We need a new machine for the insulation shops we supply: a double-column foam cutting machine, CNC, with a fast-running wire at each of two stations cutting a programmed outline through the full width of a block. Their blocks of rigid polyurethane and polystyrene are 1,200 mm wide, 1,200 high and 2,000 long. They want two cut at once to the same outline, with up to 300 kg on the machine, even if one heavy block makes up all of it. Plan on 12 machines a year.

One operator slides the blocks on by hand, so the loading height has to stay under 600 mm. The wire should run at 40 m/s or more, and both feed directions should reach 4 m/min. The bay is 9.5 m long and 3.5 m wide with 3.7 m of headroom, and that has to cover every travel and every open door. Keep it under 1,000 kg, because it goes on ordinary workshop floors. The air is full of abrasive foam dust; each station has to take our 50 mm extraction hose.

Wires snap, so the operator must be able to fit a new one without tools. The wheels need to be shut in, and nobody should get at them until the wire stands still, which must be within 5 s of a stop. Nothing may sink when the power goes. The control cabinet is a separate job and stands outside the bay; it gives you 400 V three-phase, 7.5 kW in all, and whatever low voltages you ask for. How it's made and who makes it is up to you.

**Design reasoning**

**Two blocks, one table**

The outline needs two motions, one along the block and one up and down. I can move the blocks or the wires. Moving the wires along means two portals nearly 3 m tall travelling on rails, with their motor leads and dust hoses, and two drives to keep in step. Moving the blocks takes one low table and one drive, but costs length. The 9.5 m bay allows that, so the table moves.

The wires stand 2,430 mm apart and the table has 2,510 of stroke. The front wire then covers the first 2,085 of the table, and the rear wire covers from 2,005 to 4,515. Two 2,000 blocks fit, with the wires running clear at both ends. The rest of the 6,000 table is a deck for finished work.

The table is 18 mm plywood on slotted aluminium profile, with its top at 520. It rolls on six pairs of rollers. The worst case is one 300 kg block over three pairs, where the middle pair takes 5/8: 300 × 9.81 × 0.625 / 2 = 920 N a roller, or about 1,060 N with the table's own 170 kg. That rules out the 1,000 N guide rollers, so plain 40-wide rollers rated 2,000 N carry the weight. Separate side rollers steer the table and keep it from lifting.

For the drive I compare a screw with belts. A 20 × 5 screw 2.6 m long, fixed at one end and supported at the other, whirls near 500 rpm, which is only 2.5 m/min. Two HTD 5M belts, 25 wide, run under the table instead, just above the bed's cross members. The table needs 470 kg × 0.2 m/s² = 94 N to accelerate, about 140 N of rolling drag at 3 %, and 60 N for two wires in the cut: some 290 N against the 900 N that the belts are rated for. At 900 N the 40-tooth pulleys ask 900 × 0.0318 / 30 = 0.95 N m of the motor, or 1.4 N m with a 70 % efficient worm. A 3 N m closed-loop stepper with a 30:1 worm gearbox does that: 5 m/min is 750 rpm, and at 1,000 it still gives 2 N m.

**Lifting a wire frame that is 1.8 m wide**

Each portal has two towers of four posts, 310 × 450 in plan and 2,830 high, 1,510 apart inside. A carriage on each tower carries two wheels. It runs on eight rollers in the slots of the front posts, with the upper and lower sets 765 apart. The wire motor's 17.6 kg hangs 434 ahead of the screw, which makes 75 N m; with the rest of that side it comes to about 160 N m, or 210 N at each set of four rollers. This acts along the rollers' axes, on the ribs that run in the slots: about 50 N a rib, and the wire's pull ahead of the posts can double that. The rollers' 1,000 N rating is for load across the axis, so the ribs' wear is to be tested.

A belt lift would drop the frame if it broke, so I use 20 × 5 ball screws. One motor with a cross shaft is the alternative to a motor on each tower. It needs two angle gearboxes in line, and the shaft has to pass under the bed or over the blocks. I take a stepper on each tower and have the controller halt all axes at 1 mm of following error. Each side has its own home sensor, so the frame can square itself.

A frame weighs about 110 kg. If one screw had to lift all of it, that is 1,080 × 0.005 / (2π × 0.9) = 0.95 N m, against 2 N m available at 1,000 rpm. A 2 N m spring-applied brake on each screw holds the frame without power. A stalled motor can push with 3 × 2π / 0.005 × 0.9 = 3.4 kN; the paired angular contact bearings take 8 kN.

**A fast wire, kept tight and shut in**

The endless wire is 1.3 thick and 6,472 long, on four wheels of 300. Bending it round them costs 200,000 × 1.3 / 300 = 870 MPa; wheels of 200 would make that 1,300. The drive wheel sits straight on a 3 kW two-pole motor: 2,860 rpm gives 45 m/s. A drag of 30 N takes 4.5 N m of the motor's 10.

The upper left wheel rides on a short rail, pushed up by a spring of 297 N: 250 N in the wire and the rest for the weight of wheel and slide. A hand nut lowers it by 30 for a wire change. The four pillars that carry the motor all stand inside the loop, and the wheel skirt leaves a 6 mm slot, so a new wire passes over the unplugged motor. If the wire snaps, the slide springs up past a sensor.

Each tower has a sheet steel door with a lock that a spring shoots and current releases. On the left it covers both wheels, on the right the upper one; the motor's plate and the skirt cover the drive wheel. The left doors carry the dust hoods, and the plates behind them hold spigots for the 50 mm hose. On each portal a folded channel covers the wire's return run from above, front and back; without it 1,500 of wire would run bare between the doors, at head height with the lift down.

**How twelve a year shapes the pieces**

Welded steel towers would need fixtures and machining over 2.8 m. Sawn, drilled and tapped 50 × 50 profile needs neither, and its slots serve as roller tracks and cable ways, so nearly the whole frame is 6063 profile. The plates that carry motors, wheels and rollers are 10 mm S235, laser-cut and drilled, and bored or milled where a fit matters. Most blocks are sawn 6061 bar; hubs and axles are turned. Guards are 2 mm sheet, folded. The wheels are laser-cut aluminium discs, with seat and bore milled in one set-up so that they run true. Their moulded rubber tyres are separate pieces, because they wear. Motors, screws, bearings, rollers, belts, brakes, locks and sensors are bought.

**Cables, assembly, service**

Each right tower has a socket plate for the motors and a terminal box for the 24 V circuits. Sockets are M23 for 400 V, M17 for 48 V and M32 for 24 V, so no plug fits the wrong voltage. The leads of the carriages' locks and sensors hang in loops beside the towers, and the wire motor's lead hangs at the right tower's foot.

The bed is built first and the table frame rolled on. The table drive goes in from the far end, then the panels. The towers are built lying down with their carriages, stood up and tied to the bed. Wheels, wires and doors follow, then sockets, boxes and cables. Tyres, wires and belts can be changed without taking a tower down.

**Against the brief**

- Blocks: met but for the underside. The wire travels from 5 to 1,305 above the table. With the lift down, the wire covers clear a 1,200 block by 22. The lowest 5 mm can't be cut; the buyer has yet to say whether outlines go that low. If so, blocks must lie on a 10 mm sheet, which leaves 12 under the covers.
- Two at once, 300 kg: met. The blocks lie at a pitch of 2,430, each with its own wire. The worst roller carries 1,060 N of its 2,000 and bends a stringer with 1,060 × 1.135 / 4 = 300 N m, or 30 MPa of some 170.
- Loading height: met, 520.
- Sliding by hand: missed with the heaviest block. At a friction of 0.3 a 300 kg block takes 880 N, too much for one operator, so the deck needs a slicker face or a pushing aid.
- Feed: met, 5 m/min on table and lifts. The lifts' 1,390 screws then turn at 1,000 rpm and whirl only near 1,700. The foam's drag at 4 m/min is still to be measured.
- Wire speed: met, 45 m/s.
- Bay: met without the fence. The length is 8.6 m over the table's whole travel, the width 2.94 m with all doors open, and the height 3,285 with the lift up.
- Mass: 840 to 900 kg by estimate without the cabinet and the fence; to be weighed.
- Hose: met, one 50 mm spigot a station.
- Abrasive dust: not shown. Bearings are sealed, but lift screws, roller slots and belts run bare. Shields along the screws and wipers on nuts, rollers and belts must be drawn, then run in dust.
- Wire change without tools: provided for; to be tried with a real loop.
- Wheels shut in until standstill: missed on the inner sides. Locked doors, motor plates and skirts cover them from the front and the outside, but they stay open where the wire leaves, so fencing has to keep people away. Before release I must add a fence, which isn't drawn yet, round the table's whole travel, its gates on locks like the doors', released only when both wires stand still; whether it fits the bay and the 1,000 kg has to be worked out.
- Stop within 5 s: 0.075 kg m² × 300 rad/s / 10 N m = 2.3 s from 45 m/s, and 3.9 s from the 520 rad/s of 78 m/s; to be tested from both with the cabinet's inverters. If the wire snaps, three idlers coast unbraked, so the doors stay locked for 90 s; a run-down test must show that this is long enough, or the delay must grow.
- No sinking: met, 2 N m of brake against less than 1.
- Supply: met at 30 N on each wire, which is 2.7 kW at the wires, or about 3.4 kW with the motors' losses. Both wire motors at full rating would take about 7.5 kW by themselves, so I have the cabinet's inverters hold each to 2.8 kW from the mains. That is 5.6 kW; five steppers at 48 V and 6 A add 1.4 and the 24 V circuits 0.1, which makes 7.1 kW and leaves 0.4 for losses in the low-voltage supplies.

Weak spots: the wire has no guides near the block. Over a full-width block 5 N of drag bows it by 6 and 30 N by 36, so I have the controller slow the feed at corners. Guides at the table's edges would bring 36 down to about 20, but would wear against an abrasive wire. Both cutting runs are open, so the space round the portals needs fencing. Its panels must also stop the end of a snapped wire, flung at 45 m/s, or at 78 with the motors at their full 87 Hz; which panels do so has to be tested. The dust hoods pass the table's edge with only 14.5 to spare. Wire life is untested.

design.py (build123d, millimetres) builds the pieces and their assembly, and ends with product, the parts list, where each made piece names the folder of its shop programs. Its other words: bodies: what moves as one, the first standing still; joins: how the copies of a body hold; joints: a tree, each at 0 in the pose drawn; stops: copies that meet at the end of a range; couples: gears, screws, belts and cables; springs: their two ends; cables: drawn only; order: each copy with the way it comes from, and how far; show: about six seconds of the product at work; carries: the load of its use; yearly: how many are made in a year; spec: the ratings, loads, sizes and flows of such a product; drives: what moves each axis; tools: tool points with their payload. Part 1 of 4:

FILE: design.py
"""Double-portal fast-wire contour cutter for foam blocks.

A plywood table rolls along y under two portals. Each portal lifts a frame with an endless abrasive wire on four wheels.
"""
import math
from collections import defaultdict, namedtuple

from build123d import *


X, Y, Z = Vector(1, 0, 0), Vector(0, 1, 0), Vector(0, 0, 1)
SIDES = (-1, 1)

# Slotted profile 50 x 50, slot 10
PROFILE = 50
HALF = PROFILE / 2
PROFILE_EDGE = 2
SLOT = 10
SLOT_LIP = 4.5
SLOT_INSIDE = 20.2
SLOT_DEPTH = 13.5
SLOT_FLOOR = 17.4
CORE = 8.5  # takes an M10 tap
CORE_THREAD = 30
VOID = 9.6
VOID_PITCH = 34.8
HEAD_WAY = 17  # lets a screw's head through the lips onto the slot's floor

# Stock
PLATE = 10
SHEET = 2
BEND_RADIUS = 2
BEND = SHEET + BEND_RADIUS
RELIEF = (2.5, 1)  # where a fold ends: width, and depth past the bend
EDGE_BREAK = 0.3  # on cut edges that a hand meets

# Metric screws: pitch, tap drill, clearance hole, and the ISO 4762 head and key
PITCH = {3: 0.5, 4: 0.7, 5: 0.8, 6: 1, 8: 1.25, 10: 1.5, 12: 1.75}
TAP_DRILL = {3: 2.5, 4: 3.3, 5: 4.2, 6: 5, 8: 6.8, 10: 8.5, 12: 10.2}
CLEAR = {3: 3.4, 4: 4.5, 5: 5.5, 6: 6.6, 8: 9, 10: 11, 12: 13}
HEAD = {3: 5.5, 4: 7, 5: 8.5, 6: 10, 8: 13, 10: 16, 12: 18}
HEX_KEY = {3: 2.5, 4: 3, 5: 4, 6: 5, 8: 6, 10: 8, 12: 10}
WASHER = {6: (12, 6.4, 1.6), 8: (16, 8.4, 1.6)}  # ISO 7089
SPRING_WASHER = {6: (11.1, 6.1, 1.6), 8: (14.1, 8.1, 2), 10: (17.2, 10.2, 2.2)}  # DIN 127 B, pressed flat
LEAD_IN = 0.4  # chamfer of a seat or shaft end
POINT = 0.3  # length of a drill's point, in diameters

# Ball bearings
Bearing = namedtuple("Bearing", "bore outside width shoulder")
B6205 = Bearing(25, 52, 15, 33.6)
B7202 = Bearing(15, 35, 11, 22.6)  # angular contact
B6902 = Bearing(15, 28, 7, 19.2)

# Profile fittings
FOOT = 20  # from the floor to a leg's end
FOOT_BASE = 14
FOOT_NUT = 5
CAP = 4
BRACKET = 42
BRACKET_WALL = 6
BRACKET_HOLE = HALF
ROLLER = 40
ROLLER_RIB = 46
ROLLER_WIDTH = 24
CARRYING_WIDTH = 40
ROLLER_STANDOFF = 30  # from its seat to the middle of its tyre
GUIDE_RIB = SLOT - 0.6  # room for extruded slots in a sawn frame; a carriage's overhung weight keeps each rib on one lip
HOLD_DOWN_RIB = SLOT - 2  # runs free, and only keeps the table from lifting
ECCENTRIC = 1
STUD_HOLE = 10.2
STUD_END = 14  # takes the lock nut, or goes into a tapped hole
CONNECTOR = 180
CONNECTOR_RIB = SLOT - 0.2
CONNECTOR_SCREWS = (-75, -45, 45, 75)
BUFFER = 20

# Bed
BED_X = 410  # middle of a stringer
BED_TOP = 350
BED_LOW_Z = 145
BED_PITCH = 1135
BED_FRAMES = [-890 + k * BED_PITCH for k in range(8)]
BED_SPLICE = BED_FRAMES[4]
BED_INSIDE = 2 * BED_X - PROFILE

# Table. The end blocks leave it a stroke of 2510: the front wire cuts over its first 2085 and the rear wire on to 4515; the rest is a deck for finished work.
TABLE_WIDTH = 1250
TABLE_TOP = 520
PLYWOOD = 18
PANEL_ENDS = (0, 1160, 3500, 6000)
PANEL_SCREW_EDGE = 80
TABLE_X = 505  # middle of a beam
TABLE_Z = TABLE_TOP - PLYWOOD - HALF
BEAM_INSET = 20
CROSS_Y = [190, *[575 + 585 * k for k in range(9)], 5510]
HANGER_Y = [125 + 1090 * k for k in range(6)]
HANGER_FOOT = 265
TOP_ROLLER_Z = BED_TOP + ROLLER / 2
SPACER = TABLE_X - HALF - BED_X - ROLLER_STANDOFF
SPACER_D = 40
SIDE_BLOCK = (60, 30)  # length, height
SIDE_BLOCK_Z = HANGER_FOOT + SIDE_BLOCK[1] / 2
SIDE_ROLLER_AHEAD = 30
SIDE_ROLLER_X = BED_X + HALF + ROLLER / 2

# Table drive: HTD 5M belts on 40 teeth
BELT_X = 360
BELT_Z = 394
BELT_WIDTH = 25
BELT_PITCH = 5
BELT_BACK = 1.74  # from the land between the teeth to the back
PULLEY_TEETH = 40
PULLEY_D = 62.52
PULLEY_FLANGE = 70
PULLEY_WIDTH = 30
PULLEY_HUB = (48, 14)
IDLER_Y = -1010  # the left idler
END_BLOCK = (120, 80)  # length, height
END_BLOCK_SCREW = 35
END_BLOCK_THREAD = 12
TAKE_UP = 25  # a belt needs 8 for its 450 N of preload
TAKE_UP_PLATE = 85
TAKE_UP_ROD = 60
GEARBOX_FOOT = 60  # NMRV050
GEARBOX_WORM = 50
GEARBOX_INPUT = 80
GEARBOX_HOLES = (70, 80)
GEARBOX_SOLE = 7
GEARBOX_RATIO = 30
GEARBOX_PLATE = (180, 150)
GEARBOX_PLATE_SCREW = 70
SHAFT_Y = BED_FRAMES[-1] + HALF + PLATE + GEARBOX_FOOT
SHAFT_LENGTH = BED_INSIDE + 2 * B6205.width + 4
SHAFT_KEY = (8, 7, 32)  # DIN 6885
SHAFT_KEY_DEPTH = 4
SHAFT_KEY_X = (-349, 0, 349)
SHAFT_RING = BED_INSIDE / 2 - BELT_X - PULLEY_WIDTH / 2
SHAFT_RING_BORE = B6205.bore + 0.2
COLLAR_D = 32  # bears on a 6205's inner ring only
SHOULDER_D = 46  # bears on its outer ring only
CLAMP = (50, 90)
CLAMP_SCREWS = (38, 50)
JAW_GROOVE = (3, 2.2)
JAW_GROOVES = CLAMP[1] // BELT_PITCH  # half of them for each end of the belt
BELT_LAND_Z = BELT_Z + PULLEY_D / 2
CLAMP_HEIGHT = round(TABLE_Z - HALF - BELT_LAND_Z - BELT_BACK)
BELT_PAD = (70, 30, 10)  # carries the lower run 10 clear of the cross members
BELT_PAD_RAMP = (8, 3)
BELT_PAD_SCREW = 20  # from its middle
BELT_PAD_X = BELT_X - 15
STOP_REACH = END_BLOCK[0] / 2 + BUFFER + ROLLER / 2
TABLE_RANGE = [IDLER_Y + STOP_REACH - HANGER_Y[0], SHAFT_Y - STOP_REACH - HANGER_Y[-1]]

# End sensors of the table: each sees its own flag over the last 47 before the buffers
SENSOR_Y = [BED_FRAMES[k] - 95 for k in (1, -1)]
FLAG_Y = (CROSS_Y[2], CROSS_Y[-1])
FLAG = (50, 30, 10)
BARREL = (12, 70, 1)  # thread, length, pitch
BARREL_TOP = TABLE_Z - HALF - FLAG[2] - 3
BARREL_FOOT = (50, 25, 35)
BARREL_FOOT_SCREW = 25

# Towers. In a tower u runs outward from its middle, and v from its face to its back.
TOWER_X = 910
TOWER_FACE = {"front": 1150, "rear": 3380}
TOWER_DEPTH = 450
TOWER_TOP = 2830
POST_U = 130
TOWER_WIDTH = 2 * POST_U + PROFILE
MOTOR_RUNG_Z = 410
BRAKE_RUNG_Z = 1960
FACE_RUNGS = (125, MOTOR_RUNG_Z, BRAKE_RUNG_Z)
BACK_RUNGS = (125, 1880)
SIDE_RUNGS = (160, 1000, 1905)
TOP_RUNGS = (PROFILE, TOWER_DEPTH - PROFILE)
OUTRIGGER = 390
OUTRIGGER_Z = 60
FLOOR_TIE_Z = BED_LOW_Z - PROFILE
FLOOR_TIE_V = TOWER_DEPTH - PROFILE - HALF
CROSS_TIE_Z = {"front": 1905, "rear": 1995}
CLEAR_WIDTH = 2 * TOWER_X - TOWER_WIDTH

# Lift: NEMA 34 closed-loop stepper and ball screw 20 x 5
LIFT = 1300
SCREW_V = 100
SCREW_D = 20
SCREW_LEAD = 5
STEPPER = (86, 118)  # side, length
STEPPER_ENCODER = 38  # of that length
STEPPER_OUTLET = (17, 14, 100)  # diameter, length, depth behind the flange
STEPPER_PLUG = (22, 45)
STEPPER_FLANGE = 9
STEPPER_HOLES = 69.6
STEPPER_PILOT = 73
STEPPER_SEAT = STEPPER_PILOT + 0.05
STEPPER_SHAFT = (14, 37)
STEPPER_ROTOR = 46
STEPPER_KEY = (5, 5, 20)
COUPLING = (32, 40)
COUPLING_SCREW = (5, 10, 13)  # seat of a clamping screw
SCREW_END = 12
HOUSING = 90
HOUSING_SPIGOT = 6  # enters the bore that centres the motor
BEARING_NIP = 0.3  # the outer rings stand proud, so that the cap clamps them
HOUSING_TOP = HOUSING - BEARING_NIP
HOUSING_SEAT = 2 * B7202.width - BEARING_NIP
HOUSING_ROOM = (40, 63)
HOUSING_NECK = 29
HOUSING_KEY_Z = (16, 42)  # ways for the key to the coupling's screws
CAP_SCREWS = (74, 40)
SHELF = (100, SCREW_V + HOUSING / 2)
SHELF_SCREW = 30
MOTOR_SHELF_Z = MOTOR_RUNG_Z + HALF
THRUST_Z = MOTOR_SHELF_Z + PLATE + HOUSING
BRAKE_SHELF_Z = BRAKE_RUNG_Z - HALF - PLATE
SCREW_LENGTH = BRAKE_SHELF_Z - THRUST_Z
NUT_BODY = 36
NUT_FLANGE = 10
NUT_CIRCLE = 47
NUT_ANGLES = (45, 90, 135, 225, 270, 315)
ARM = (60, 40)  # width, height
ARM_Z = THRUST_Z + PLATE + BUFFER
ARM_SCREW = 16
ARM_BUFFER = 45  # ahead of the screw
LIFT_BUFFER = 40  # hard, so that it stops the carriage before the nut's screws meet the thrust cap
CAP_FRONT = ARM_BUFFER + LIFT_BUFFER / 2 + 5
TOP_BEARING_Z = (PLATE - B6902.width) / 2  # the upper bearing floats in the middle of a through bore
BRAKE = (76, 37)
BRAKE_CIRCLE = 66
BRAKE_ANGLES = (60, 180, 300)
BRAKE_BORE = 10
BRAKE_KEY = (3, 3, 10)
BRAKE_KEY_Z = 12
SENSOR = (40, 18, 15)  # trips 3 before the buffer, and stays clear of the arm when that is crushed
SENSOR_SCREW = 13
SENSOR_SEAT = 10
END_SENSOR = 35  # behind the screw

# Carriages
REAR_PLATE_V = -10  # middle of the roller plates
UPRIGHT_V = REAR_PLATE_V - PLATE / 2 - HALF
FRONT_PLATE_V = UPRIGHT_V - HALF - PLATE / 2
AXLE_V = FRONT_PLATE_V - PLATE / 2
UPRIGHT_Z = (510, 1975)
ROLLER_PLATE_Z = (620, 1385)
ROLLER_U = TOWER_WIDTH / 2 + ROLLER / 2
ROLLER_PAIR = 80
ROLLER_LOBE = 20
ROLLER_PLATE_SCREWS = (-45, -10)
WHEEL_PLATE = 80
WHEEL_PLATE_SCREWS = 50

# Wire and wheels, for blocks up to 1200 high
WIRE = 1.3
WIRE_V = -100
WHEEL_D = 300  # to the middle of the wire
WHEEL_RIM = 306
WHEEL_WIDTH = 12
WHEEL_SEAT = 290  # under the tyre
TYRE_RIB = (4, 2)  # width, depth
GROOVE_ANGLE = 90  # keeps a wire that runs in 11 degrees askew
WHEEL_WINDOW = 72
WHEEL_WINDOW_CIRCLE = 196
WHEEL_Z = (675, 1620)
STANDSTILL_U = 90  # this sensor sees the spokes of the upper right wheel
HUB_PILOT = 70
HUB_SPIGOT = HUB_PILOT - 0.04
HUB_FLANGE = (108, 16)
HUB_LENGTH = 38
HUB_SHOULDER = 2.5
HUB_SEAT = B6205.outside - 0.03  # P7: the outer rings turn, and the light alloy grips them up to 67 C; their C3 play allows for it
HUB_CIRCLE = 90
HUB_V = WIRE_V + WHEEL_WIDTH / 2 + HUB_FLANGE[1]
CIRCLIP_GROOVE = (55, 2.15)  # DIN 472
AXLE_COLLAR = AXLE_V - HUB_V + HUB_SHOULDER
AXLE_SEAT = 2 * B6205.width - 0.3
AXLE_WASHER = (30, 10.5, 2.5)  # ISO 7093

# Wire motor: a slim saw motor with the IEC 90 B14 flange and shaft
MOTOR_FLANGE = 140
MOTOR_SPIGOT = 95
MOTOR_CIRCLE = 115
MOTOR_SHAFT = (24, 50)
MOTOR_SHOULDER = 30
MOTOR_KEY = 8
MOTOR_KEYWAY = 15.3  # from the axis, DIN 6885
MOTOR_D = 140
MOTOR_LENGTH = 380
MOTOR_COWL = 60
MOTOR_BOX = (84, 100, 275)  # side, top over the axis, middle behind the flange
MOTOR_OUTLET = (23, 20, 24)  # diameter, length, depth under the top
MOTOR_PLUG = (28, 50)
MOTOR_EARTH = (122, -122)
MOTOR_PLATE_R = 158
PILLAR = (16, 59)
PILLAR_SPOTS = ((-168, 25), (-160, -55), (-120, -120), (125, 125))  # all inside the wire's loop
MOTOR_V = AXLE_V - PILLAR[1] - PLATE
SKIRT_SLOT = 6  # behind the motor plate, for the wire to slip through
SKIRT = (PILLAR[1] + PLATE - SKIRT_SLOT, 190)  # width, and reach under the drive wheel
SKIRT_SCREWS = ((-100, 100), (60, 130))  # along the drive plate's outer and lower edges
DRIVE_HUB_LENGTH = HUB_V - MOTOR_V  # up to the shaft's shoulder
DRIVE_HUB_NOSE = (40, 10)
DRIVE_HUB_DRAW = 1  # the shaft ends short of the recess, so that its screw clamps the hub
DRIVE_HUB_RECESS = (32, DRIVE_HUB_LENGTH - MOTOR_SHAFT[1] - DRIVE_HUB_DRAW)
DRIVE_HUB_SET_SCREW = 40
SHAFT_WASHER = (30, 8.4, 4)

# Tensioner
TENSION_RANGE = [-30, 0]  # from slack to taut
TENSION_OVERRUN = 20  # the slide springs up so far when the wire breaks
RAIL = (140, 20, 17.5)
RAIL_PITCH = 60
RAIL_SINK = 8.5
RAIL_DROP = 12  # its middle below the wheel's axis
RUNNER = (78, 44, 30)
RUNNER_HOLES = (32, 36)
SLIDE = (90, 80, 30)
SLIDE_SINK = 10
SLIDE_SINK_D = 10
SPRING_V = AXLE_V + SLIDE[2] / 2
SPRING_WIRE = 4
SPRING_D = 30
SPRING_COILS = 12
SPRING_FREE = 120
SPRING_FITTED = 96  # 297 N at 12.4 N/mm: the weight of slide and wheel, and 250 N in the wire
SPRING_Z = WHEEL_Z[1] - SLIDE[1] / 2 - SPRING_FITTED
SPRING_NUT = (35, 32)  # it goes down by 51: 21 unload the spring to the slide's weight, and 30 lower the wheel
SPRING_GUIDE = (21, SPRING_FITTED + TENSION_RANGE[0] - 12)
SPRING_NUT_THREAD = 25
SPRING_NUT_LOCK_Z = -20
ABUTMENT = (50, 30, 60)
ROD_LENGTH = 150
NUT_M12 = 10.8
SLIDE_STOP = SLIDE[1] / 2 + TENSION_OVERRUN + BUFFER + ABUTMENT[1] / 2
BREAK_SENSOR = (33, 55)
TENSION_TONGUE = (100, 230)

# Guards, wire cover and dust hood
GUARD_V = -140
GUARD_U = (-158, 162)
GUARD_TOP = 1985
GUARD_FOOT = {"left": 505, "right": 837}
GUARD_SIDE = 72
GUARD_ROOF = 124
GUARD_LIP = (14, 50)
GUARD_FLOOR_GAP = 6  # lets the floor swing past the hood plate
HINGE_Z = (950, 1850)
HINGE_LEAF = 8
HINGE_AT = (GUARD_U[1] + HINGE_LEAF, -66)
HINGE_REACH = UPRIGHT_V - HINGE_AT[1]
HINGE_SCREWS = 32
LOCK_Z = 1100
LOCK_SCREWS = 86
LOCK = (110, 36)
LOCK_PLATE = 6
LOCK_TONGUE = (3, 16, 24)
LOCK_MOUTH = (5, 30, 26)
COVER = (1600, 55, 50)  # length, depth, height
COVER_TOP = 1792
COVER_SCREWS = (30, 83, 107)  # under its top
COVER_TAIL = (45, 122)
HOOD = (165, 156, 62)
HOOD_AT = (-188, 478)
HOOD_WINDOW = 30  # from the wire down to the side walls; 30 N of drag bows it 16 there
SPIGOT = (50, 4, 60)  # for a 50 mm hose
SPIGOT_AT = (-215, 440)

# Cable ways
POWER_D, SIGNAL_D, MOTOR_LEAD_D, EARTH_D = 9, 5, 10, 3
HOLDER = (48, 18, 13)
CABLE_GAP = 6.5  # from a profile's face to the middle of a cable
LANE = 6
HOLDER_PILLAR = (13, 45)  # across flats, length
LOOP_V = UPRIGHT_V + HALF + CABLE_GAP
LOOP_WIDTH = 200
MOTOR_ANCHOR_Z = 600

# Terminal box for the 24 V circuits, and stop stations
BOX = (300, 200, 80)
BOX_Z = 1150
BOX_WALL = 3
BOX_COLUMN = 14
BOX_LUG = (20, 24, 5)
LID = 4
ENTRY = 40
ENTRY_Z = 50
GLAND_X = (-70, 70)
SIGNAL_SOCKET = 32
SOCKET_NECK = 14
STOP_Y = 55
STOP_D = 22
STATION = (72, 72, 52)
STATION_SCREWS = 54
STATION_GLAND = (16, 20, 15)  # diameter, length, height over the back
STATION_V = 300
BOARD = (230, 80, 1.6)
BOARD_Y = 10
BOARD_HOLES = [(x, y) for x in (-110, -37, 37, 110) for y in (-35, 35)]
BOARD_STANDOFF = 8
BOARD_PLUGS = {"left brake": (-100, -24), "left home": (-87, -24), "left top": (-72, -24), "wire break": (-57, -24), "left lock": (-36, -24), "left stop": (-13, -24),
               "table end": (11, -24), "standstill": (26, -24), "right top": (41, -24), "right home": (56, -24), "right brake": (69, -24), "right lock": (89, -24),
               "trunk": (0, 24), "right stop": (60, 24)}

# Socket plate, where the motors' leads end
SOCKET_PLATE = 60
SOCKET_Z = 1340
SOCKET_BODY = 40
POWER_SOCKETS = {"left stepper": (85, STEPPER_OUTLET[0]), "table stepper": (45, STEPPER_OUTLET[0]), "right stepper": (5, STEPPER_OUTLET[0]),
                 "wire motor": (-38, MOTOR_OUTLET[0])}  # u, thread
FRAME_EARTH_Z = SOCKET_Z + 60
EARTH_LUG = (21, 0.8, 2.5)  # reach, thickness, height of the lead


# ---------------------------------------------------------------- features

Drilling = namedtuple("Drilling", "at along d depth tap thread blind sink fine_pitch", defaults=(0,))


def grid(across, along):
    return [(i * across / 2, j * along / 2) for i in SIDES for j in SIDES]


def ring_of(circle, angles=(45, 135, 225, 315)):
    return [(circle / 2 * math.cos(math.radians(a)), circle / 2 * math.sin(math.radians(a))) for a in angles]


def on(z, spots):
    return [(x, y, z) for x, y in spots]


def drilled(d, mouths, depth, along=-Z, blind=False, sink=0):
    return [Drilling(Vector(at), along, d, depth, 0, 0, blind, sink) for at in mouths]


def tapped(size, mouths, depth, along=-Z, blind=False):
    return [Drilling(Vector(at), along, TAP_DRILL[size], depth + blind * 3 * PITCH[size], size, depth, blind, 0) for at in mouths]


def rod(d, z0, z1, mode=Mode.ADD):
    """A cylinder along z in the part that is being built."""
    with Locations((0, 0, (z0 + z1) / 2)):
        Cylinder(d / 2, abs(z1 - z0), mode=mode)


def slab(x0, x1, y0, y1, z0, z1, mode=Mode.ADD):
    with Locations(((x0 + x1) / 2, (y0 + y1) / 2, (z0 + z1) / 2)):
        Box(abs(x1 - x0), abs(y1 - y0), abs(z1 - z0), mode=mode)


def hexagon(flats, z0, z1, mode=Mode.ADD):
    with BuildSketch(Plane.XY.offset(z0)) as outline:
        RegularPolygon(flats / 2, 6, major_radius=False)
    extrude(outline.sketch, z1 - z0, mode=mode)


def drill(holes):
    """Cuts a list of holes into the part that is being built. Threads are drawn at their major diameter."""
    for hole in holes:
        with Locations(Plane(hole.at, z_dir=hole.along)):
            rod(hole.d, 0, hole.depth, Mode.SUBTRACT)
            if hole.tap:
                rod(hole.tap, 0, hole.thread, Mode.SUBTRACT)
            if hole.sink:
                Cone(hole.sink / 2, 0, hole.sink / 2, align=(Align.CENTER, Align.CENTER, Align.MIN), mode=Mode.SUBTRACT)
            if hole.blind:
                with Locations((0, 0, hole.depth)):
                    Cone(hole.d / 2, 0, POINT * hole.d, align=(Align.CENTER, Align.CENTER, Align.MIN), mode=Mode.SUBTRACT)


def drilled_block(size, holes, x=0):
    with BuildPart() as block:
        with Locations((x, 0, size[2] / 2)):
            Box(*size)
        drill(holes)
    return block.part


def flange(edge, width, height, outline=None):
    """Folds a flange up from the x axis of the plane `edge`, whose y points out of the sheet. Gives the plane at its free edge."""
    with BuildSketch(Plane(edge.origin, edge.y_dir, edge.x_dir)) as corner:
        with Locations((0, BEND)):
            Circle(BEND)
            Circle(BEND_RADIUS, mode=Mode.SUBTRACT)
        Rectangle(BEND, BEND, align=Align.MIN, mode=Mode.INTERSECT)
    extrude(corner.sketch, width / 2, both=True)
    wall = Plane(edge.origin + edge.y_dir * BEND, edge.x_dir, -edge.y_dir)
    with BuildSketch(wall) as leaf:
        Polygon((-width / 2, BEND), (width / 2, BEND), *(outline or [(width / 2, height), (-width / 2, height)]), align=None)
    extrude(leaf.sketch, SHEET)
    return Plane(wall.origin + wall.y_dir * height, wall.x_dir, wall.z_dir)


def edge_at(x, y, out):
    return Plane((x, y, 0), out.cross(Z), Z)


def break_edges(sheet):
    """Breaks both sides of the cut edges of the folded part that is being built."""
    def across(edge):
        return math.isclose(edge.length, SHEET, abs_tol=0.01)

    cuts = [face for face in sheet.faces().filter_by(GeomType.PLANE) if any(map(across, face.edges()))]
    chamfer([edge for face in cuts for edge in face.edges() if not across(edge)], EDGE_BREAK)


def rim_edges(part, end):
    """The outermost circle at one end of a round part."""
    return part.edges().filter_by(GeomType.CIRCLE).group_by(Axis.Z)[end].sort_by(SortBy.RADIUS)[-1]


# ---------------------------------------------------------------- profiles

def profile_outline():
    lip, floor, bevel = HALF - SLOT_LIP, HALF - SLOT_DEPTH, (SLOT_INSIDE - SLOT_FLOOR) / 2
    half = [(floor, SLOT_FLOOR / 2), (floor + bevel, SLOT_INSIDE / 2), (lip, SLOT_INSIDE / 2), (lip, SLOT / 2), (HALF, SLOT / 2), (HALF, HALF - PROFILE_EDGE)]
    side, outline = [(x, -y) for x, y in half[::-1]] + half, []
    for _ in range(4):
        outline += side
        side = [(-y, x) for x, y in side]
    return outline


# A cut length: which ends are tapped (0 the start, 1 the end), the screws across it as (place, side of the head, size), and the ends whose edges lie bare and are broken.
Cut = namedtuple("Cut", "length ends screws bare", defaults=((), (), ()))


def post_cut(cross_rungs, hand, outrigger):
    screws = [(z - FOOT, X, 10) for z in cross_rungs] + [(z - FOOT, Y * hand, 10) for z in SIDE_RUNGS]
    return Cut(TOWER_TOP - PROFILE - FOOT, (0, 1), screws + [(OUTRIGGER_Z - FOOT, Y * -hand, 10)] * outrigger, bare=(0, 1))


def beam_cut(side):
    screws = [(y - BEAM_INSET, X, 10) for y in HANGER_Y] + [(y - BEAM_INSET, Y * side, 10) for y in CROSS_Y]
    return Cut(PANEL_ENDS[-1] - 2 * BEAM_INSET, (), screws)


def top_rail_cut():
    return Cut(TOWER_DEPTH, (), [(v, X, 10) for v in (HALF, TOWER_DEPTH - HALF)] + [(v, Y, 10) for v in TOP_RUNGS], bare=(0, 1))


def upright_cut(upper_heads):
    screws = [(z + rise, X) for z in ROLLER_PLATE_Z for rise in ROLLER_PLATE_SCREWS]
    screws += [(z + k * WHEEL_PLATE_SCREWS / 2, heads) for z, heads in zip(WHEEL_Z, (-X, upper_heads)) for k in SIDES]
    return Cut(UPRIGHT_Z[1] - UPRIGHT_Z[0], (), [(z - UPRIGHT_Z[0], heads, 8) for z, heads in screws], bare=(0, 1))


FLOOR_TIE = 2 * TOWER_X + TOWER_WIDTH
POST_X = [side * TOWER_X + u for side in SIDES for u in (-POST_U, POST_U)]
BED_ENDS = (IDLER_Y - END_BLOCK[0] / 2 - TAKE_UP, SHAFT_Y + END_BLOCK[0] / 2)
CUTS = {
    "near_stringer": Cut(BED_SPLICE - BED_ENDS[0], (0,)),
    "far_stringer": Cut(BED_ENDS[1] - BED_SPLICE),
    "lower_stringer": Cut(BED_PITCH - PROFILE),
    "centre_member": Cut(BED_PITCH - PROFILE, (0, 1)),
    "leg": Cut(BED_TOP - PROFILE - FOOT, (0,), [(BED_LOW_Z - FOOT, X, 10)], bare=(0,)),
    "upper_cross_member": Cut(BED_INSIDE, (), [(BED_INSIDE / 2, X, 10)], bare=(0, 1)),
    "lower_cross_member": Cut(BED_INSIDE, (0, 1)),
    "left_table_beam": beam_cut(-1),
    "right_table_beam": beam_cut(1),
    "table_cross_member": Cut(2 * TABLE_X - PROFILE, (0, 1)),
    "clamp_cross_member": Cut(2 * TABLE_X - PROFILE, (0, 1), [(TABLE_X - HALF + side * BELT_X, X, 10) for side in SIDES]),
    "hanger": Cut(TABLE_Z - HALF - HANGER_FOOT, (1,), [(z - HANGER_FOOT, X, 10) for z in (SIDE_BLOCK_Z, TOP_ROLLER_Z)]),
    "face_post": post_cut(FACE_RUNGS, 1, True),
    "mirrored_face_post": post_cut(FACE_RUNGS, -1, True),
    "back_post": post_cut(BACK_RUNGS, 1, False),
    "mirrored_back_post": post_cut(BACK_RUNGS, -1, False),
    "cross_rung": Cut(2 * POST_U - PROFILE, (0, 1)),
    "side_rung": Cut(TOWER_DEPTH - 2 * PROFILE, (0, 1)),
    "top_rail": top_rail_cut(),
    "outrigger": Cut(OUTRIGGER, (0,)),
    "floor_tie": Cut(FLOOR_TIE, (), [(FLOOR_TIE / 2 + x, X, 8) for x in POST_X]),
    "cross_tie": Cut(CLEAR_WIDTH),
    "left_upright": upright_cut(X),
    "right_upright": upright_cut(-X),
}


def profile_holes(cut):
    holes = []
    for z, side, size in cut.screws:
        mouth = [side * HALF + Z * z]
        holes += drilled(CLEAR[size], mouth, PROFILE, -side) + drilled(HEAD_WAY, mouth, SLOT_LIP, -side)
    for end in cut.ends:
        holes += tapped(10, [(0, 0, end * cut.length)], CORE_THREAD, -Z if end else Z)
    return holes


def profile(name):
    with BuildPart() as bar:
        with BuildSketch():
            Polygon(*profile_outline(), align=None)
            Circle(CORE / 2, mode=Mode.SUBTRACT)
            with GridLocations(VOID_PITCH, VOID_PITCH, 2, 2):
                Rectangle(VOID, VOID, mode=Mode.SUBTRACT)
        extrude(amount=CUTS[name].length)
        for end in CUTS[name].bare:
            chamfer(bar.faces().sort_by(Axis.Z)[-end].edges(), EDGE_BREAK)
        drill(profile_holes(CUTS[name]))
    return bar.part


def make_near_stringer():
    return profile("near_stringer")


def make_far_stringer():
    return profile("far_stringer")


def make_lower_stringer():
    return profile("lower_stringer")


def make_centre_member():
    return profile("centre_member")


def make_leg():
    return profile("leg")


def make_upper_cross_member():
    return profile("upper_cross_member")


def make_lower_cross_member():
    return profile("lower_cross_member")


def make_left_table_beam():
    return profile("left_table_beam")


def make_right_table_beam():
    return profile("right_table_beam")


def make_table_cross_member():
    return profile("table_cross_member")


def make_clamp_cross_member():
    return profile("clamp_cross_member")


def make_hanger():
    return profile("hanger")


def make_face_post():
    return profile("face_post")


def make_mirrored_face_post():
    return profile("mirrored_face_post")


def make_back_post():
    return profile("back_post")


def make_mirrored_back_post():
    return profile("mirrored_back_post")


def make_cross_rung():
    return profile("cross_rung")


def make_side_rung():
    return profile("side_rung")


def make_top_rail():
    return profile("top_rail")


def make_outrigger():
    return profile("outrigger")


def make_floor_tie():
    return profile("floor_tie")


def make_cross_tie():
    return profile("cross_tie")


def make_left_upright():
    return profile("left_upright")


def make_right_upright():
    return profile("right_upright")


# ---------------------------------------------------------------- table and its drive

def panel_length(k):
    return PANEL_ENDS[k + 1] - PANEL_ENDS[k]


def panel_holes(k):
    spots = [(side * TABLE_X, y) for side in SIDES for y in (PANEL_SCREW_EDGE, panel_length(k) / 2, panel_length(k) - PANEL_SCREW_EDGE)]
    return drilled(CLEAR[6], on(PLYWOOD, spots), PLYWOOD, sink=13.5)


def panel(k):
    with BuildPart() as board:
        Box(TABLE_WIDTH, panel_length(k), PLYWOOD, align=(Align.CENTER, Align.MIN, Align.MIN))
        drill(panel_holes(k))
    return board.part


def make_near_panel():
    return panel(0)


def make_middle_panel():
    return panel(1)


def make_far_panel():
    return panel(2)


def make_roller_spacer():
    with BuildPart() as spacer:
        rod(SPACER_D, 0, SPACER)
        chamfer(spacer.edges().filter_by(GeomType.CIRCLE), 0.5)
        drill(tapped(10, [(0, 0, SPACER)], SPACER))
    return spacer.part


SIDE_BLOCK_HOLES = tapped(10, [(0, 0, SPACER)], SPACER) + drilled(STUD_HOLE, [(SIDE_ROLLER_AHEAD, SIDE_BLOCK[1] / 2, TABLE_X - HALF - SIDE_ROLLER_X)], SIDE_BLOCK[1], -Y)


def make_side_roller_block():
    with BuildPart() as block:
        with Locations((SIDE_ROLLER_AHEAD / 2, 0, SPACER / 2)):
            Box(*SIDE_BLOCK, SPACER)
        drill(SIDE_BLOCK_HOLES)
    return block.part


# An end block lies about its pulley's axis (z), with x along the bed and y up.
END_BLOCK_Y = (BED_TOP - BELT_Z, BED_TOP - BELT_Z + END_BLOCK[1])
END_BLOCK_HOLES = drilled(CLEAR[8], [(k * END_BLOCK_SCREW, END_BLOCK_Y[1], 0) for k in SIDES], END_BLOCK[1], -Y)
END_BLOCK_HOLES += [hole for k in SIDES for hole in tapped(6, [(k * END_BLOCK[0] / 2, TOP_ROLLER_Z - BELT_Z, 0)], END_BLOCK_THREAD, X * -k, blind=True)]
IDLER_BLOCK_HOLES = END_BLOCK_HOLES + tapped(12, [(0, 0, HALF)], 26, blind=True)


def make_idler_block():
    with BuildPart() as block:
        slab(-END_BLOCK[0] / 2, END_BLOCK[0] / 2, *END_BLOCK_Y, -HALF, HALF)
        drill(IDLER_BLOCK_HOLES)
    return block.part


TAKE_UP_RISE = TOP_ROLLER_Z - BED_TOP + HALF
TAKE_UP_HOLES = drilled(CLEAR[10], [(0, 0, PLATE)], PLATE) + drilled(CLEAR[6], [(0, TAKE_UP_RISE, PLATE)], PLATE)


def make_draw_plate():
    """Stands on a stringer's end; a nut on it draws the idler block outward."""
    with BuildPart() as plate:
        slab(-HALF, HALF, -HALF, TAKE_UP_PLATE - HALF, 0, PLATE)
        drill(TAKE_UP_HOLES)
    return plate.part


def make_bearing_block():
    with BuildPart() as block:
        slab(-END_BLOCK[0] / 2, END_BLOCK[0] / 2, *END_BLOCK_Y, -HALF, HALF)
        with Locations((0, 0, HALF)):
            CounterBoreHole(SHOULDER_D / 2, B6205.outside / 2, B6205.width)  # 6205 seat
        chamfer(rim_edges(block, -1), LEAD_IN)
        drill(END_BLOCK_HOLES)
    return block.part


def make_cross_shaft():
    with BuildPart() as shaft:
        Cylinder(B6205.bore / 2, SHAFT_LENGTH, rotation=(0, 90, 0))
        chamfer(shaft.edges().filter_by(GeomType.CIRCLE), LEAD_IN)
        with BuildSketch(Plane.XY.offset(B6205.bore / 2 - SHAFT_KEY_DEPTH)):
            with Locations([(x, 0) for x in SHAFT_KEY_X]):
                SlotOverall(SHAFT_KEY[2], SHAFT_KEY[0])
        extrude(amount=SHAFT_KEY[1], mode=Mode.SUBTRACT)
    return shaft.part


def tube(outside, bore, length):
    with BuildPart() as sleeve:
        rod(outside, 0, length)
        Hole(bore / 2)
    return sleeve.part


def make_shaft_ring():
    return tube(COLLAR_D, SHAFT_RING_BORE, SHAFT_RING)


GEARBOX_SPOTS = [(x, y + BELT_Z - BED_TOP + PROFILE) for x, y in grid(*GEARBOX_HOLES)]
GEARBOX_PLATE_HOLES = drilled(CLEAR[8], on(PLATE, GEARBOX_SPOTS), PLATE, sink=18) + drilled(CLEAR[8], [(k * GEARBOX_PLATE_SCREW, HALF, PLATE) for k in SIDES], PLATE)


def make_gearbox_plate():
    with BuildPart() as plate:
        with BuildSketch():
            RectangleRounded(*GEARBOX_PLATE, 8, align=(Align.CENTER, Align.MIN))
        extrude(amount=PLATE)
        drill(GEARBOX_PLATE_HOLES)
    return plate.part


CLAMP_SPOTS = grid(*CLAMP_SCREWS)
CLAMP_HOLES = tapped(10, [(0, 0, CLAMP_HEIGHT)], CLAMP_HEIGHT) + tapped(6, on(0, CLAMP_SPOTS), 14, Z, blind=True)
JAW_HOLES = drilled(CLEAR[6], on(0, CLAMP_SPOTS), PLATE)


def make_belt_clamp():
    return drilled_block((*CLAMP, CLAMP_HEIGHT), CLAMP_HOLES)


def make_belt_jaw():
    with BuildPart() as jaw:
        Box(*CLAMP, PLATE, align=(Align.CENTER, Align.CENTER, Align.MAX))
        with GridLocations(1, BELT_PITCH, 1, JAW_GROOVES):  # for the teeth of an HTD 5M belt
            Box(CLAMP[0], JAW_GROOVE[0], 2 * JAW_GROOVE[1], mode=Mode.SUBTRACT)
        drill(JAW_HOLES)
    return jaw.part


BELT_PAD_HOLES = drilled(CLEAR[8], [(-BELT_PAD_SCREW, 0, BELT_PAD[2])], BELT_PAD[2], sink=18)


def belt_pad_outline():
    (_, width, height), (run, rise) = BELT_PAD, BELT_PAD_RAMP
    half = [(width / 2, 0), (width / 2, height - rise), (width / 2 - run, height)]
    return half + [(-y, z) for y, z in half[::-1]]


def make_belt_pad():
    with BuildPart() as pad:
        with BuildSketch(Plane.YZ):
            Polygon(*belt_pad_outline(), align=None)
        extrude(amount=BELT_PAD[0] / 2, both=True)
        drill(BELT_PAD_HOLES)
    return pad.part


BARREL_FOOT_HOLES = drilled(CLEAR[8], [(BARREL_FOOT_SCREW, 0, BARREL_FOOT[2])], BARREL_FOOT[2])
BARREL_FOOT_HOLES += [Drilling(Z * BARREL_FOOT[2], -Z, BARREL[0] - BARREL[2], BARREL_FOOT[2], BARREL[0], 22, False, 0, BARREL[2])]
BARREL_FOOT_HOLES += drilled(BARREL[0] - BARREL[2], [(0, 0, 0)], 5, Z, sink=21)  # lets the lead bend into the slot below
FLAG_HOLES = drilled(CLEAR[8], [(0, 0, FLAG[2])], FLAG[2], sink=18)


def make_sensor_foot():
    return drilled_block(BARREL_FOOT, BARREL_FOOT_HOLES, BARREL_FOOT_SCREW / 2)


def make_sensor_flag():
    return drilled_block(FLAG, FLAG_HOLES)


# ---------------------------------------------------------------- lift
# These lie about the screw's axis, with x toward the tower's back.

SHELF_SPOTS = [(HALF - SCREW_V, k * SHELF_SCREW) for k in SIDES]
STEPPER_SPOTS = grid(STEPPER_HOLES, STEPPER_HOLES)
CAP_SPOTS = grid(*CAP_SCREWS[::-1])
MOTOR_SHELF_HOLES = drilled(CLEAR[8], on(PLATE, SHELF_SPOTS), PLATE) + drilled(CLEAR[6], on(PLATE, STEPPER_SPOTS), PLATE)
END_SENSOR_HOLES = tapped(3, [(END_SENSOR, k * SENSOR_SCREW, PLATE) for k in SIDES], PLATE)
BRAKE_SHELF_HOLES = drilled(CLEAR[8], on(PLATE, SHELF_SPOTS), PLATE) + tapped(4, on(PLATE, ring_of(BRAKE_CIRCLE, BRAKE_ANGLES)), PLATE) + END_SENSOR_HOLES
THRUST_CAP_HOLES = drilled(CLEAR[5], on(PLATE, CAP_SPOTS), PLATE) + END_SENSOR_HOLES
HOUSING_TOP_HOLES = tapped(5, on(HOUSING_TOP, CAP_SPOTS), 13, blind=True)
HOUSING_FOOT_HOLES = tapped(6, on(0, STEPPER_SPOTS), 14, Z, blind=True)
HOUSING_KEY_HOLES = drilled(12, [(HOUSING / 2, COUPLING_SCREW[1], z) for z in HOUSING_KEY_Z], HOUSING / 2 - 10, -X)
ARM_FRONT = REAR_PLATE_V + PLATE / 2 - SCREW_V
ARM_NUT_HOLES = tapped(6, on(0, ring_of(NUT_CIRCLE, NUT_ANGLES)), 13, Z, blind=True)
ARM_HOLES = tapped(8, [(ARM_FRONT, k * ARM_SCREW, ARM[1] / 2) for k in SIDES], 24, X, blind=True)
ARM_HOLES += tapped(8, [(-ARM_BUFFER, 0, 0)], 12, Z, blind=True) + tapped(8, [(-ARM_BUFFER, 0, ARM[1])], 12, blind=True)


def shelf(bore, holes, lead_in=False):
    with BuildPart() as plate:
        with BuildSketch():
            with Locations((-SCREW_V, 0)):
                RectangleRounded(SHELF[1], SHELF[0], 5, align=(Align.MIN, Align.CENTER))
            Circle(bore / 2, mode=Mode.SUBTRACT)
        extrude(amount=PLATE)
        if lead_in:
            chamfer(rim_edges(plate, -1), LEAD_IN)
        drill(holes)
    return plate.part


def make_motor_shelf():
    return shelf(STEPPER_SEAT, MOTOR_SHELF_HOLES)  # NEMA 34 face


def make_brake_shelf():
    return shelf(B6902.outside, BRAKE_SHELF_HOLES, lead_in=True)  # 6902 seat


def make_thrust_housing():
    with BuildPart() as housing:
        Box(HOUSING, HOUSING, HOUSING_TOP, align=(Align.CENTER, Align.CENTER, Align.MIN))
        rod(STEPPER_PILOT, -HOUSING_SPIGOT, 0)
        chamfer(rim_edges(housing, 0), LEAD_IN)
        rod(HOUSING_ROOM[0], -HOUSING_SPIGOT, HOUSING_ROOM[1], Mode.SUBTRACT)
        with Locations((0, 0, HOUSING_TOP)):
            CounterBoreHole(HOUSING_NECK / 2, B7202.outside / 2, HOUSING_SEAT)  # seat of a matched pair of 7202, face to face
        chamfer(rim_edges(housing, -1), LEAD_IN)
        drill(HOUSING_TOP_HOLES + HOUSING_FOOT_HOLES + HOUSING_KEY_HOLES)
    return housing.part


def make_thrust_cap():
    with BuildPart() as cap:
        with BuildSketch():
            with Locations((-CAP_FRONT, 0)):
                RectangleRounded(CAP_FRONT + HOUSING / 2, HOUSING, 5, align=(Align.MIN, Align.CENTER))
            Circle(HOUSING_NECK / 2, mode=Mode.SUBTRACT)
        extrude(amount=PLATE)
        drill(THRUST_CAP_HOLES)
    return cap.part


def make_nut_arm():
    with BuildPart() as arm:
        slab(ARM_FRONT, HOUSING / 2, -ARM[0] / 2, ARM[0] / 2, 0, ARM[1])
        Hole(NUT_BODY / 2)  # DIN 69051 flanged nut
        chamfer(rim_edges(arm, 0), LEAD_IN)
        drill(ARM_NUT_HOLES + ARM_HOLES)
    return arm.part


# ---------------------------------------------------------------- carriage plates
# These have x outward and y up, and lie about their middle plane, so that they serve either way round.

FACE = PLATE / 2
ARM_RISE = ARM_Z + ARM[1] / 2 - ROLLER_PLATE_Z[0]
ROLLER_SPOTS = grid(2 * ROLLER_U, ROLLER_PAIR)
ROLLER_PLATE_SPOTS = [(k * POST_U, rise) for k in SIDES for rise in ROLLER_PLATE_SCREWS]
ROLLER_PLATE_HOLES = drilled(STUD_HOLE, on(FACE, ROLLER_SPOTS), PLATE) + tapped(8, on(FACE, ROLLER_PLATE_SPOTS), PLATE)
ROLLER_PLATE_HOLES += drilled(CLEAR[8], [(k * ARM_SCREW, ARM_RISE, FACE) for k in SIDES], PLATE)
ROLLER_PLATE_HOLES += tapped(8, [(k * ARM_SCREW, ROLLER_PLATE_SCREWS[1], FACE) for k in SIDES], PLATE)
WHEEL_PLATE_SPOTS = grid(2 * POST_U, WHEEL_PLATE_SCREWS)
UPRIGHT_HOLES = tapped(8, on(FACE, WHEEL_PLATE_SPOTS), PLATE)
WHEEL_PLATE_HOLES = UPRIGHT_HOLES + tapped(10, [(0, 0, FACE)], PLATE)
STANDSTILL_HOLES = tapped(3, [(STANDSTILL_U, k * SENSOR_SCREW, FACE) for k in SIDES], PLATE)
SKIRT_HOLES = tapped(4, [(MOTOR_PLATE_R, y, 0) for y in SKIRT_SCREWS[0]], 9, -X, blind=True)
SKIRT_HOLES += tapped(4, [(x, -MOTOR_PLATE_R, 0) for x in SKIRT_SCREWS[1]], 9, Y, blind=True)
DRIVE_PLATE_HOLES = UPRIGHT_HOLES + tapped(8, on(FACE, PILLAR_SPOTS), PLATE) + SKIRT_HOLES
RAIL_SPOTS = [(0, k * RAIL_PITCH - RAIL_DROP) for k in (-1, 0, 1)]
TENSION_PLATE_HOLES = UPRIGHT_HOLES + tapped(5, on(FACE, RAIL_SPOTS), PLATE) + tapped(8, [(k * ARM_SCREW, SLIDE_STOP, FACE) for k in SIDES], PLATE)
TENSION_PLATE_HOLES += tapped(3, [(BREAK_SENSOR[0], BREAK_SENSOR[1] + k * SENSOR_SCREW, FACE) for k in SIDES], PLATE)
MOTOR_PLATE_HOLES = drilled(CLEAR[8], on(FACE, [*PILLAR_SPOTS, *ring_of(MOTOR_CIRCLE)]), PLATE) + tapped(6, on(FACE, [MOTOR_EARTH]), PLATE)


def make_roller_plate():
    """Both faces are milled: its thickness sets the rollers' ribs in the slots of the posts."""
    with BuildPart() as plate:
        with BuildSketch():
            RectangleRounded(2 * (ROLLER_U + ROLLER_LOBE), ROLLER_PAIR + 2 * ROLLER_LOBE, ROLLER_LOBE)
            with GridLocations(2 * (ROLLER_U + ROLLER_LOBE), 1, 2, 1):
                Circle(ROLLER_LOBE + 4, mode=Mode.SUBTRACT)  # waist between the rollers
            with Locations((0, 25)):
                SlotOverall(300, 34, mode=Mode.SUBTRACT)  # lets the key reach the lower wheel plate's screws
        extrude(amount=FACE, both=True)
        drill(ROLLER_PLATE_HOLES)
    return plate.part


def make_wheel_plate():
    with BuildPart() as plate:
        with BuildSketch():
            RectangleRounded(TOWER_WIDTH, WHEEL_PLATE, 5)
        extrude(amount=FACE, both=True)
        drill(WHEEL_PLATE_HOLES + STANDSTILL_HOLES)
    return plate.part


def make_hood_plate():
    """The lower idler's plate, with an apron that is the back wall of the dust hood."""
    drop = HOOD_AT[1] - WHEEL_Z[0]
    with BuildPart() as plate:
        with BuildSketch() as outline:
            Rectangle(TOWER_WIDTH, WHEEL_PLATE)
            with Locations((HOOD_AT[0], drop)):
                Rectangle(*HOOD[:2])
            Polygon((-TOWER_WIDTH / 2, -WHEEL_PLATE / 2), (HOOD_AT[0] - 20, drop + HOOD[1] / 2), (HOOD_AT[0] + HOOD[0] / 2, drop + HOOD[1] / 2), (-60, -WHEEL_PLATE / 2), align=None)
            fillet(outline.vertices(), 5)
            with Locations((SPIGOT_AT[0], SPIGOT_AT[1] - WHEEL_Z[0])):
                Circle(SPIGOT[0] / 2 + 0.15, mode=Mode.SUBTRACT)
            with Locations([(-POST_U, ROLLER_PLATE_Z[0] + rise - WHEEL_Z[0]) for rise in ROLLER_PLATE_SCREWS]):
                Circle(HEAD_WAY / 2, mode=Mode.SUBTRACT)  # over the heads of the roller plate's screws
        extrude(amount=FACE, both=True)
        drill(WHEEL_PLATE_HOLES)
    return plate.part


def make_dust_spigot():
    return tube(SPIGOT[0], SPIGOT[0] - 2 * SPIGOT[1], SPIGOT[2])


def make_drive_plate():
    """Carries the four pillars of the motor plate, and the skirt."""
    r = MOTOR_PLATE_R
    with BuildPart() as plate:
        with BuildSketch() as outline:
            Polygon((-186, 42), (-176, -72), (-138, -138), (-104, -138), (-60, -40), (20, -40), (40, -r), (r, -r), (r, 142), (107, 142), (70, 42), align=None)
            fillet(outline.vertices(), 10)
            Circle(12, mode=Mode.SUBTRACT)  # lets the key reach the screw in the motor's shaft
        extrude(amount=FACE, both=True)
        drill(DRIVE_PLATE_HOLES)
    return plate.part


def make_tension_plate():
    with BuildPart() as plate:
        with BuildSketch() as outline:
            Rectangle(TOWER_WIDTH, WHEEL_PLATE)
            Rectangle(*TENSION_TONGUE)
            fillet(outline.vertices(), 5)
        extrude(amount=FACE, both=True)
        drill(TENSION_PLATE_HOLES)
    return plate.part


def make_motor_plate():
    """The rounded cover of the drive wheel, which carries the motor."""
    r = MOTOR_PLATE_R
    with BuildPart() as plate:
        with BuildSketch():
            with BuildLine():
                RadiusArc((0, r), (-r, 0), -r)
                Line((-r, 0), (-r, -30))
                RadiusArc((-r, -30), (-30, -r), 30 - r)
                FilletPolyline((-30, -r), (r, -r), (r, r), (0, r), radius=12)
            make_face()
            with Locations((-r, -15)):
                RectangleRounded(52, 116, 14)  # lugs for the three inner pillars
            with Locations(PILLAR_SPOTS[2]):
                Circle(PILLAR[0])
            Circle(MOTOR_SPIGOT / 2, mode=Mode.SUBTRACT)  # IEC 90 B14 spigot
        extrude(amount=FACE, both=True)
        drill(MOTOR_PLATE_HOLES)
    return plate.part


def make_pillar():
    return tube(PILLAR[0], CLEAR[8], PILLAR[1])


# ---------------------------------------------------------------- wheels and tensioner

HUB_SPOTS = ring_of(HUB_CIRCLE)
HUB_HOLES = tapped(6, on(0, HUB_SPOTS), HUB_FLANGE[1], Z)
WHEEL_HOLES = drilled(CLEAR[6], on(WHEEL_WIDTH / 2, HUB_SPOTS), WHEEL_WIDTH)
DRIVE_HUB_HOLES = HUB_HOLES + tapped(6, [(HUB_PILOT / 2, 0, DRIVE_HUB_SET_SCREW)], HUB_PILOT / 2 - MOTOR_KEYWAY, -X)


def make_wheel():
    # It is balanced with its hub and tyre; the balancing holes are left off
    with BuildPart() as wheel:
        with BuildSketch():
            Circle(WHEEL_SEAT / 2)
            Circle(HUB_PILOT / 2, mode=Mode.SUBTRACT)
            with PolarLocations(WHEEL_WINDOW_CIRCLE / 2, 6):
                Circle(WHEEL_WINDOW / 2, mode=Mode.SUBTRACT)
        extrude(amount=WHEEL_WIDTH / 2, both=True)
        with BuildSketch():
            Circle(WHEEL_RIM / 2)
            Circle(WHEEL_SEAT / 2 - TYRE_RIB[1], mode=Mode.SUBTRACT)
        extrude(amount=TYRE_RIB[0] / 2, both=True, mode=Mode.SUBTRACT)
        drill(WHEEL_HOLES)
    return wheel.part

def make_tyre():
    """The wearing part, cemented on its wheel. Over a quarter turn its vee passes 165 N to the wire; the motor's peak is 147."""
    seat, rim, side, rib = WHEEL_SEAT / 2, WHEEL_RIM / 2, WHEEL_WIDTH / 2, TYRE_RIB[0] / 2
    flank = math.radians(GROOVE_ANGLE / 2)
    root = (WHEEL_D - WIRE / math.sin(flank)) / 2
    half = [(rim, (rim - root) * math.tan(flank)), (rim, side), (seat, side), (seat, rib), (seat - TYRE_RIB[1], rib)]
    with BuildPart() as tyre:
        with BuildSketch(Plane.XZ) as section:
            Polygon((root, 0), *half, *[(r, -z) for r, z in half[::-1]], align=None)
            fillet(section.vertices().sort_by_distance((root, 0))[0], 0.5)  # takes wires of 1.1 to 1.6
        revolve(axis=Axis.Z)
    return tyre.part


def make_idler_hub():
    seat_end = HUB_SHOULDER + 2 * B6205.width
    with BuildPart() as hub:
        rod(HUB_FLANGE[0], 0, HUB_FLANGE[1])
        rod(HUB_SPIGOT, 0, HUB_LENGTH)
        chamfer([rim_edges(hub, 0), rim_edges(hub, -1)], 1)
        with Locations((0, 0, HUB_LENGTH)):
            CounterBoreHole(SHOULDER_D / 2, HUB_SEAT / 2, HUB_LENGTH - HUB_SHOULDER)  # press seat of two 6205
        chamfer(hub.edges().group_by(Axis.Z)[-1].sort_by(SortBy.RADIUS)[0], 0.5)
        rod(CIRCLIP_GROOVE[0], seat_end, seat_end + CIRCLIP_GROOVE[1], Mode.SUBTRACT)
        drill(HUB_HOLES)
    return hub.part


def make_drive_hub():
    with BuildPart() as hub:
        rod(HUB_FLANGE[0], 0, HUB_FLANGE[1])
        rod(HUB_SPIGOT, 0, DRIVE_HUB_LENGTH - DRIVE_HUB_NOSE[1])
        chamfer([rim_edges(hub, 0), rim_edges(hub, -1)], 1)
        rod(DRIVE_HUB_NOSE[0], 0, DRIVE_HUB_LENGTH)
        chamfer(rim_edges(hub, -1), 1)
        Hole(MOTOR_SHAFT[0] / 2)  # IEC 90 shaft
        rod(DRIVE_HUB_RECESS[0], 0, DRIVE_HUB_RECESS[1], Mode.SUBTRACT)
        slab(0, MOTOR_KEYWAY, -MOTOR_KEY / 2, MOTOR_KEY / 2, 0, DRIVE_HUB_LENGTH, Mode.SUBTRACT)
        drill(DRIVE_HUB_HOLES)
    return hub.part


def make_axle():
    with BuildPart() as axle:
        rod(COLLAR_D, 0, AXLE_COLLAR)
        rod(B6205.bore, 0, AXLE_COLLAR + AXLE_SEAT)
        chamfer(rim_edges(axle, -1), 1)
        Hole(AXLE_WASHER[1] / 2)
    return axle.part


SLIDE_HOLES = tapped(12, [(0, -SLIDE[1] / 2, SLIDE[2] / 2)], 19, Y, blind=True) + tapped(10, [(0, 0, SLIDE[2])], SLIDE[2])


def make_tension_slide():
    with BuildPart() as slide:
        Box(*SLIDE, align=(Align.CENTER, Align.CENTER, Align.MIN))
        with Locations(on(SLIDE[2], grid(*RUNNER_HOLES))):
            CounterBoreHole(CLEAR[5] / 2, SLIDE_SINK_D / 2, SLIDE_SINK)
        drill(SLIDE_HOLES)
    return slide.part


SPRING_REACH = REAR_PLATE_V - FACE - SPRING_V
BLOCK_FIXING_HOLES = drilled(CLEAR[8], [(k * ARM_SCREW, 0, ABUTMENT[2]) for k in SIDES], ABUTMENT[2])
ABUTMENT_HOLES = BLOCK_FIXING_HOLES + tapped(12, [(0, ABUTMENT[1] / 2, SPRING_REACH)], ABUTMENT[1], -Y)
SLIDE_STOP_HOLES = BLOCK_FIXING_HOLES + tapped(6, [(0, -ABUTMENT[1] / 2, SPRING_REACH)], 12, Y, blind=True)
SENSOR_PAD_HOLES = drilled(CLEAR[3], [(k * SENSOR_SCREW, 0, PLATE) for k in SIDES], PLATE)
SPRING_NUT_HOLES = tapped(6, [(SPRING_NUT[0] / 2, 0, SPRING_NUT_LOCK_Z)], 13, -X)


def make_spring_abutment():
    return drilled_block(ABUTMENT, ABUTMENT_HOLES)


def make_slide_stop():
    return drilled_block(ABUTMENT, SLIDE_STOP_HOLES)


def make_sensor_pad():
    return drilled_block((*SENSOR[:2], PLATE), SENSOR_PAD_HOLES)


def make_spring_nut():
    """Knurled; its long nose guides the spring."""
    with BuildPart() as nut:
        rod(SPRING_NUT[0], -SPRING_NUT[1], 0)
        rod(SPRING_GUIDE[0], 0, SPRING_GUIDE[1])
        chamfer([rim_edges(nut, 0), rim_edges(nut, -1)], 1)
        rod(12, -SPRING_NUT[1], SPRING_GUIDE[1], Mode.SUBTRACT)
        rod(CLEAR[12], SPRING_NUT_THREAD - SPRING_NUT[1], SPRING_GUIDE[1], Mode.SUBTRACT)
        drill(SPRING_NUT_HOLES)
    return nut.part


def make_tension_spring():
    return tube(SPRING_D, SPRING_D - 2 * SPRING_WIRE, SPRING_FITTED)


# ---------------------------------------------------------------- sheet metal

def guard(side, hand):
    """A door with one side wall, a roof and a lip; the left one has a floor as far as the dust hood. x is outward from the tower's middle (times hand), y up from its roof."""
    floor = side == "left"
    height = GUARD_TOP - GUARD_FOOT[side] - BEND * floor
    inner, outer = GUARD_U[0] + BEND, GUARD_U[1] - BEND
    lip, corner = GUARD_ROOF - 2 * BEND, 2 * (BEND + RELIEF[1])
    with BuildPart() as door:
        slab(inner, outer, -height, -BEND, 0, SHEET)
        flange(edge_at(outer, -(height + BEND) / 2, X), height - BEND, GUARD_SIDE)
        flange(edge_at((inner + outer) / 2, -BEND, Y), outer - inner, GUARD_ROOF)
        if floor:
            hood = HOOD_AT[0] + HOOD[0] / 2 + GUARD_FLOOR_GAP
            flange(edge_at((hood + outer) / 2, -height, -Y), outer - hood, GUARD_ROOF)
            slab(hood - RELIEF[0], hood, -height, RELIEF[1] - height, 0, SHEET, Mode.SUBTRACT)
        steps = [(lip / 2, GUARD_LIP[1]), (lip / 2 - PROFILE, GUARD_LIP[1]), (lip / 2 - PROFILE, GUARD_LIP[0]), (-lip / 2, GUARD_LIP[0])]
        flange(Plane((inner, 0, GUARD_ROOF - lip / 2), Z, -Y), lip, GUARD_LIP[1], steps)
        slab(inner, inner + RELIEF[1], -SHEET, 0, GUARD_ROOF - lip - RELIEF[0], GUARD_ROOF - lip, Mode.SUBTRACT)
        with Locations([(GUARD_U[1], 0)] + [(GUARD_U[1], -height - BEND)] * floor):  # corner reliefs
            Box(corner, corner, corner, mode=Mode.SUBTRACT)
        break_edges(door)
        drill(drilled(CLEAR[6], [(GUARD_U[1], z - GUARD_TOP + k * HINGE_SCREWS / 2, HINGE_AT[1] - HINGE_REACH - GUARD_V) for z in HINGE_Z for k in SIDES], SHEET, -X))
        drill(drilled(6, [(-POST_U, LOCK_Z - GUARD_TOP + k * LOCK_SCREWS / 2, SHEET) for k in SIDES], SHEET))  # flush studs for the lock plate
        if hand < 0:
            mirror(about=Plane.YZ, mode=Mode.REPLACE)
    return door.part


def make_front_left_guard():
    return guard("left", 1)


def make_front_right_guard():
    return guard("right", -1)


def make_rear_left_guard():
    return guard("left", -1)


def make_rear_right_guard():
    return guard("right", 1)


def make_wheel_skirt():
    """Stands out from the drive plate round the wheel, outside and below; z is inward. It is holed along both edges, to suit either portal."""
    (width, reach), r = SKIRT, MOTOR_PLATE_R + SHEET
    rows = [k * (width - PLATE) / 2 for k in SIDES]
    with BuildPart() as skirt:
        slab(-width / 2, width / 2, BEND - r, MOTOR_PLATE_R, 0, SHEET)
        flange(edge_at(0, BEND - r, -Y), width, reach)
        break_edges(skirt)
        drill(drilled(CLEAR[4], [(x, y, SHEET) for x in rows for y in SKIRT_SCREWS[0]], SHEET))
        drill(drilled(CLEAR[4], [(x, -r, r - u) for x in rows for u in SKIRT_SCREWS[1]], SHEET, Y))
    return skirt.part
